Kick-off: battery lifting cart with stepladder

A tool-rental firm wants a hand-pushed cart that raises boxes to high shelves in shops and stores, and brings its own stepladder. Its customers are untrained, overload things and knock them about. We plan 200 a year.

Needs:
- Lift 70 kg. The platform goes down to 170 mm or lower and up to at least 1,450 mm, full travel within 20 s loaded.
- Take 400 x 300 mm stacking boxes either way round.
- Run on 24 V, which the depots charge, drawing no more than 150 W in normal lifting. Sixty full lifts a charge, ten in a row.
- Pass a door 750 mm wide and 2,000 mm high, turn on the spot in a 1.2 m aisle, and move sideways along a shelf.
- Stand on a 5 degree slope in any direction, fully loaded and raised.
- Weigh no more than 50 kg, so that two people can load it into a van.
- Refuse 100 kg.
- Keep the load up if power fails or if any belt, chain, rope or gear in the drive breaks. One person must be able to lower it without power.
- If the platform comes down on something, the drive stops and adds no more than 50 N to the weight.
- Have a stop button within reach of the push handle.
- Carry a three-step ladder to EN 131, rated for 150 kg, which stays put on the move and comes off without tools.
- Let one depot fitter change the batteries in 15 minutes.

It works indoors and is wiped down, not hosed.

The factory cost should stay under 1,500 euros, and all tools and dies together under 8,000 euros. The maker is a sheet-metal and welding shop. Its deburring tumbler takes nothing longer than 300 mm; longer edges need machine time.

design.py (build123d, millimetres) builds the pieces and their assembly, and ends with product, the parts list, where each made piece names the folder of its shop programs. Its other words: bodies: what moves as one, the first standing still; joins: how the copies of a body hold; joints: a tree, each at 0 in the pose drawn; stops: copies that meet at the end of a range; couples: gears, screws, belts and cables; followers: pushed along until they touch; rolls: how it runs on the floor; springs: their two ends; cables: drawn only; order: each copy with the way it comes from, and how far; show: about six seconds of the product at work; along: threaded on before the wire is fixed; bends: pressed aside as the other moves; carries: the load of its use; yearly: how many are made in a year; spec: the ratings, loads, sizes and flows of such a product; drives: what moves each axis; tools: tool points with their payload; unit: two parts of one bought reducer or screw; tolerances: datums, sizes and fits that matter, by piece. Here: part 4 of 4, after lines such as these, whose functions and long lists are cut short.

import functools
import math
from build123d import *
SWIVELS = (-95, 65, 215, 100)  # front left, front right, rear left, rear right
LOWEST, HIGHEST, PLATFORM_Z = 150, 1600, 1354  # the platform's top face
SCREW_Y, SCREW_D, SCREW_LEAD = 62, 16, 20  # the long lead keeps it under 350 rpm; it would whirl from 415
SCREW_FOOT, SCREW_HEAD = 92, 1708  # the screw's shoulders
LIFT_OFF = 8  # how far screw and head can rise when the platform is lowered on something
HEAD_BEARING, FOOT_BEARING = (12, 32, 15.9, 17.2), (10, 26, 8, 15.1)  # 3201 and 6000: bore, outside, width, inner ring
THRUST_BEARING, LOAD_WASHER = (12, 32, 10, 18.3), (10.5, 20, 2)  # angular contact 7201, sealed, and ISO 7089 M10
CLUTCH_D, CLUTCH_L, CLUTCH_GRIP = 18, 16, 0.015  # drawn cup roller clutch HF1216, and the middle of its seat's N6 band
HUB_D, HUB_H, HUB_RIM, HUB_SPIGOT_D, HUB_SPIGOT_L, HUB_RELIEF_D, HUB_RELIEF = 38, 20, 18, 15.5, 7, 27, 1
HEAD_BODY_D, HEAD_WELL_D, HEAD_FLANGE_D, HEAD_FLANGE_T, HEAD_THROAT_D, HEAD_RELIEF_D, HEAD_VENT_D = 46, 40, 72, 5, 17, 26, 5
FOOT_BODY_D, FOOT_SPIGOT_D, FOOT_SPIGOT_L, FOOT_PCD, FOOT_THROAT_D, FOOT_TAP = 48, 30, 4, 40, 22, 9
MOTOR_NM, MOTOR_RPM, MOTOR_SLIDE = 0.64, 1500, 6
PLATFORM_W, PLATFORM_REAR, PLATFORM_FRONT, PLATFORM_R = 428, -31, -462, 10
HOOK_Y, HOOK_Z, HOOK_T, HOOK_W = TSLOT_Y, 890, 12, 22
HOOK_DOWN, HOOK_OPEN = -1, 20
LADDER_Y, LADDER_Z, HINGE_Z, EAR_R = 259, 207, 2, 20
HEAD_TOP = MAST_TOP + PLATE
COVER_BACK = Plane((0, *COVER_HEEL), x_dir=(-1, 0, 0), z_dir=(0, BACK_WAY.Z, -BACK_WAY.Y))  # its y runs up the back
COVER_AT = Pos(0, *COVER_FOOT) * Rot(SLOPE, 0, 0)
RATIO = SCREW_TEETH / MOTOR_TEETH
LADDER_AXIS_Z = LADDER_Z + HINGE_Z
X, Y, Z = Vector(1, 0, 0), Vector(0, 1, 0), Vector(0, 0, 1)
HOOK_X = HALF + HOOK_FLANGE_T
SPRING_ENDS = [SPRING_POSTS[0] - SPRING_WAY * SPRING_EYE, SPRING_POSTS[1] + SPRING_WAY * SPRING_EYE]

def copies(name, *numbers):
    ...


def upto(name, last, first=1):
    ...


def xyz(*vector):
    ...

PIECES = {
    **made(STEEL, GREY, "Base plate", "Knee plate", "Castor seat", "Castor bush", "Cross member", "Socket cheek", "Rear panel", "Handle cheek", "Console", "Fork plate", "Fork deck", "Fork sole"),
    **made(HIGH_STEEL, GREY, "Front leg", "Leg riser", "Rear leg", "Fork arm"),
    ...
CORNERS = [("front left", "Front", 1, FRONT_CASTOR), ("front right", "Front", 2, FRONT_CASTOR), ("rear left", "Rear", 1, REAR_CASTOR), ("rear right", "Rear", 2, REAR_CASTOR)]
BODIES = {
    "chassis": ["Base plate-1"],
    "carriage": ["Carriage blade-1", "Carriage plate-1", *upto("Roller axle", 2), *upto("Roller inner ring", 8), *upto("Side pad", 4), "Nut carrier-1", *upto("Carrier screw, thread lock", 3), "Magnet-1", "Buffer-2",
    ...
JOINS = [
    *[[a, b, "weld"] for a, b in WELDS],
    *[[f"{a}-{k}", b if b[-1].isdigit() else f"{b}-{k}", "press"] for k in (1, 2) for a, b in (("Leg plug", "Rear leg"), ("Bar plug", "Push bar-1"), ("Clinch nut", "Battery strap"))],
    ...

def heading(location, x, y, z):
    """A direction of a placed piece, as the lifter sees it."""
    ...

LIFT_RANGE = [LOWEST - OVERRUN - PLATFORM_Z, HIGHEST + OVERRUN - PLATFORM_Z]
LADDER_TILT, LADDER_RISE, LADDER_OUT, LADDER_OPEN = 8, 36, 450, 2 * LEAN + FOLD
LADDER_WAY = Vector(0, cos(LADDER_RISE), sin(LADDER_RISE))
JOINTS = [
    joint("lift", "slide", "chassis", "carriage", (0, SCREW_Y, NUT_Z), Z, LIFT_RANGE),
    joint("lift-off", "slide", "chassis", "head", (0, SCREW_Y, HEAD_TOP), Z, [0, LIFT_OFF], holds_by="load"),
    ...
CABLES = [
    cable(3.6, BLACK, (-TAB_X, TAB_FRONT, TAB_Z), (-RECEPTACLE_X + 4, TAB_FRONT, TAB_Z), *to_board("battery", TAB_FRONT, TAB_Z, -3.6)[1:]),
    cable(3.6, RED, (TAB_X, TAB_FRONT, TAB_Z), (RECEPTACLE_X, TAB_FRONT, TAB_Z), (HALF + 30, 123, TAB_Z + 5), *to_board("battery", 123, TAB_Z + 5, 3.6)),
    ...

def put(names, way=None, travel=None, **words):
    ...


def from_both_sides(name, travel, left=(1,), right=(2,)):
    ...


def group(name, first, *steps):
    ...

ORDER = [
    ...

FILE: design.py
    group("fork", "Fork plate-1", *from_both_sides("Fork arm", 20), put("Fork sole-1", -Z, 30), put("Fork deck-1", Z, 160), put(upto("Weld nut", 4), -Z, 30)),
    put("@fork", -Y, 40), put(upto("Fork screw", 4), -Y, 40), put("Platform-1", Z, 160), put(upto("Platform screw", 4), Z, 30),
    group("handle", "Handle cheek-1", put("Handle cheek-2", X, 20), put("Push bar-1", Z, 90), *from_both_sides("Bar plug", 25), put("Cheek spring post-1", X, 20), put("Lock nut-1", -X, 15)),
    put(["Lower duct cover-1", "Upper duct cover-1"], Y, 15), put("@handle", Y, 60), *from_both_sides("Handle washer", 15, (1, 3), (2, 4)), *from_both_sides("Handle screw", 30, (1, 3), (2, 4)),
    group("console", "Console-1", put(copies("Clinch nut", 3, 5), X, 15), put(copies("Clinch nut", 4, 6), -X, 15), put(["Main switch-1", "Main switch rocker-1"], Y, 35),
          put("Charge socket-1", -Y, 75), put("Charge socket nut-1", Y, 20), put("Control socket-1", Z, 20), put("Control socket nut-1", -Z, 20),
          put(["Emergency stop body-1", "Emergency stop head-1"], Z, 25), put("Emergency stop nut-1", -Z, 20), put("Emergency stop contacts-1", -Y, 60)),
    put("@console", Z, 120), *from_both_sides("Console screw", 20, (1, 3), (2, 4)),
    put("Control plug-1", -Z, 20), put(["Hand control-1", "Hand control lamp-1", *upto("Hand control button", 2)], Y, 45),
    put(["Left cover-1", "Right cover-1"], heading(COVER_AT, 0, 0, 1), 220), put(upto("Cover screw", 6), COVER_BACK.z_dir, 20), put("Ladder tray-1", Z, 30), put(upto("Tray screw", 4), Z, 30),

    put([*BODIES["ladder front"], *BODIES["ladder rear"], "Left stay-1", "Right stay-1", "Ladder catch-1"], turn={"at": [0, LADDER_Y, LADDER_AXIS_Z], "axis": xyz(-X), "angle": LADDER_TILT}, path=[xyz(LADDER_WAY * LADDER_OUT)]),
    group("hook", "Ladder hook-1", put("Washer M5-5", X, 10), put("Hook spring post-1", X, 15), put("Hook bush-1", -X, 20)),
    put("@hook", turn={"at": [HOOK_X, HOOK_Y, HOOK_Z], "axis": xyz(X), "angle": 12}, path=[[15, 0, 0], [0, -300, 0]]), put("Hook washer-1", X, 15), put("Hook screw-1", X, 40),
    put("Hook spring-1", X, 25), put("Carton-1", -Y, 460),
]


def seat_tolerances(face_x, *bores):
    """For a piece that seats on z = 0 and has fitting bores (d, z, fit) about its z axis; the first is its datum."""
    features = [{"at": [d / 2, 0, z], "size": fit, "ra": 1.6} for d, z, fit in bores]
    return {"general": "ISO 2768-mK", "datums": [[face_x, 0, 0], features[0]["at"]], "features": features}


PAYLOAD_KG, LIFT_SPEED = 70, MOTOR_RPM / 60 / RATIO * SCREW_LEAD
LIFT_FORCE = min(0.8 * MOTOR_NM * RATIO * 2000 * math.pi / SCREW_LEAD, 940)  # belt and screw pass on 80 %; the current limit stalls it at 940 N, which is 85 kg
LOAD_CENTRE = [0, (PLATFORM_REAR + PLATFORM_FRONT) / 2, PLATFORM_Z]

product = {
    "name": "Electric lifting cart with stepladder",
    "yearly": 200,
    "pieces": PIECES,
    "bodies": BODIES,
    "joins": JOINS,
    "joints": JOINTS,
    "couples": [
        {"follows": "screw", "drive": "lift", "ratio": -360 / SCREW_LEAD, "between": ["Ball screw-1", "Ball nut-1"], "unit": True},
        {"follows": "motor", "drive": "screw", "between": ["Motor pulley-1", "Screw pulley-1"], "belt": "Timing belt-1"},
    ],
    "stops": [{"joint": "lift", "at": LIFT_RANGE[0], "between": ["Safety nut-1", "Buffer-1"]}, {"joint": "lift", "at": LIFT_RANGE[1], "between": ["Buffer-2", "Head bearing housing-1"]},
              {"joint": "lift-off", "at": 0, "between": ["Head bearing housing-1", "Head plate-1"]}, {"joint": "lift-off", "at": LIFT_OFF, "between": ["Foot bearing outer ring-1", "Foot bearing housing-1"]},
              *[{"joint": "hook", "at": end, "between": ["Ladder hook-1", "Handle screw-2"]} for end in (HOOK_DOWN, HOOK_OPEN)], {"joint": "ladder catch", "at": 0, "between": ["Ladder catch-1", "Catch stud-2"]}],
    "followers": [{"joint": "lift-off switch", "between": ["Lift-off switch plunger-1", "Head bearing housing-1"], "toward": 1}],
    "springs": [{"copy": "Hook spring-1", "from": ["hook", xyz(SPRING_ENDS[0])], "to": ["chassis", xyz(SPRING_ENDS[1])]}],
    "bends": [[lip, "Carriage blade-1"] for lip in upto("Slot lip", 2)],
    "drives": [{"joint": "lift", "by": ["Lift motor-1", "Motor shaft-1"], "rated": LIFT_FORCE, "peak": LIFT_FORCE, "speed": round(LIFT_SPEED), "brake": True}],
    # With 70 kg it stands on 10 degrees up to a platform height of 1200, and on 8 degrees at the top; empty, on 16 degrees.
    "tools": [{"on": "Platform-1", "at": LOAD_CENTRE, "payload_kg": PAYLOAD_KG}],
    "rolls": {"along": [0, -1, 0], "wheels": [[f"{corner} wheel", f"{end} castor wheel-{k}"] for corner, end, k, _ in CORNERS]},
    "carries": [{"on": ["Platform-1"], "newtons": round(PAYLOAD_KG * 9.81)}],
    # Rails: +24 V, insulated from the frame, from two 12 V 7 Ah batteries with a 30 A fuse in their link, 2.5 mm2 to J1, fused at 20 A (F1);
    #   24 V to the bridge through relay K1, which U4 closes once a resistor has charged the capacitors; 24 V control, 1 A (F2), through main switch and emergency stop; 5 V, 50 mA, from U3.
    # Lift motor, 5.2 A up and 2.9 A down with 70 kg, 6.2 A rated: H-bridge Q1, Q2, Q4, Q5, 2 x 1.5 mm2 to J2. Comparator U6 chops it, from the start on and without U4:
    #   upward at 6.1 A, set by RV1 so that 80 kg rises and 85 kg does not; downward at 12.4 A, so that whatever it lifts or wedges, it can lower.
    # Hand control: plug and socket under the console, 4 x 0.25 mm2 to J5. Its up button lies in series with the top limit switch (J7), its down button with the
    #   bottom limit switch (J8) and the lift-off switch (J10), 2 x 0.14 mm2 each; a magnet on the nut carrier opens a limit switch without touching it.
    #   Gate U5 lets a direction run, and the brake lift, only while its chain is closed, whatever U4 does: U4 reads the chains through 47k and cannot drive them.
    # U4 ramps the speed and finds a welded K1; after a second at the upward limit it stops, blinks the hand control's lamp and takes only DOWN. Below 23 V it lights the lamp,
    #   and below 21 V it only lowers; its firmware is left out
    # Brake, 0.38 A: Q7, fused at 1 A (F4), 2 x 0.5 mm2 to J3.
    # Main switch and emergency stop: in series, 0.33 mm2 to J4; either drops K1 and the 5 V, which cuts the motor and lets the brake fall in.
    # Charge socket, 2 A, fused at 3 A (F3): 3 x 0.5 mm2 to J6; its third pin blocks the lift.
    # Each lead ends in the keyed plug of its socket or in a tab receptacle, and the hand control's is coiled; all are drawn as plain leads without slack
    "cables": CABLES,
    "order": ORDER,
    "show": [
        {"move": {"lift": LOWEST - PLATFORM_Z}, "seconds": 1.8},
        {"move": {f"{corner} swivel": 90 - turn for (corner, *_), turn in zip(CORNERS, SWIVELS)}, "seconds": 0.4},
        {"move": {"roll": 350}, "seconds": 1},
        {"move": {"lift": HIGHEST - PLATFORM_Z}, "seconds": 2.4},
        {"move": {"lift": 0}, "seconds": 0.6},
    ],
    "spec": {"size": [None, None, HEAD_TOP + HEAD_FLANGE_T], "grams": 40000, "volts": 24, "watts": 150,
             "loads": [{"on": "Platform-1", "newtons": round(PAYLOAD_KG * 9.81), "way": [0, 0, -1], "at": LOAD_CENTRE}]},
    "tolerances": {
        "Head bearing housing": seat_tolerances(HEAD_FLANGE_D / 2 - 1, (HEAD_BEARING[1], SCREW_HEAD - HEAD_TOP + HEAD_BEARING[2] / 2, "H7")),
        "Foot bearing housing": seat_tolerances(FOOT_BODY_D / 2 - 1, (FOOT_BEARING[1], FOOT_BEARING[2] / 2, "H7")),
        "Brake hub": seat_tolerances(HUB_D / 2 - 1, (CLUTCH_D - CLUTCH_GRIP, HUB_H / 2, "JS6"), (THRUST_BEARING[1], HUB_H + THRUST_BEARING[2] / 2, "H7")),
    },
}
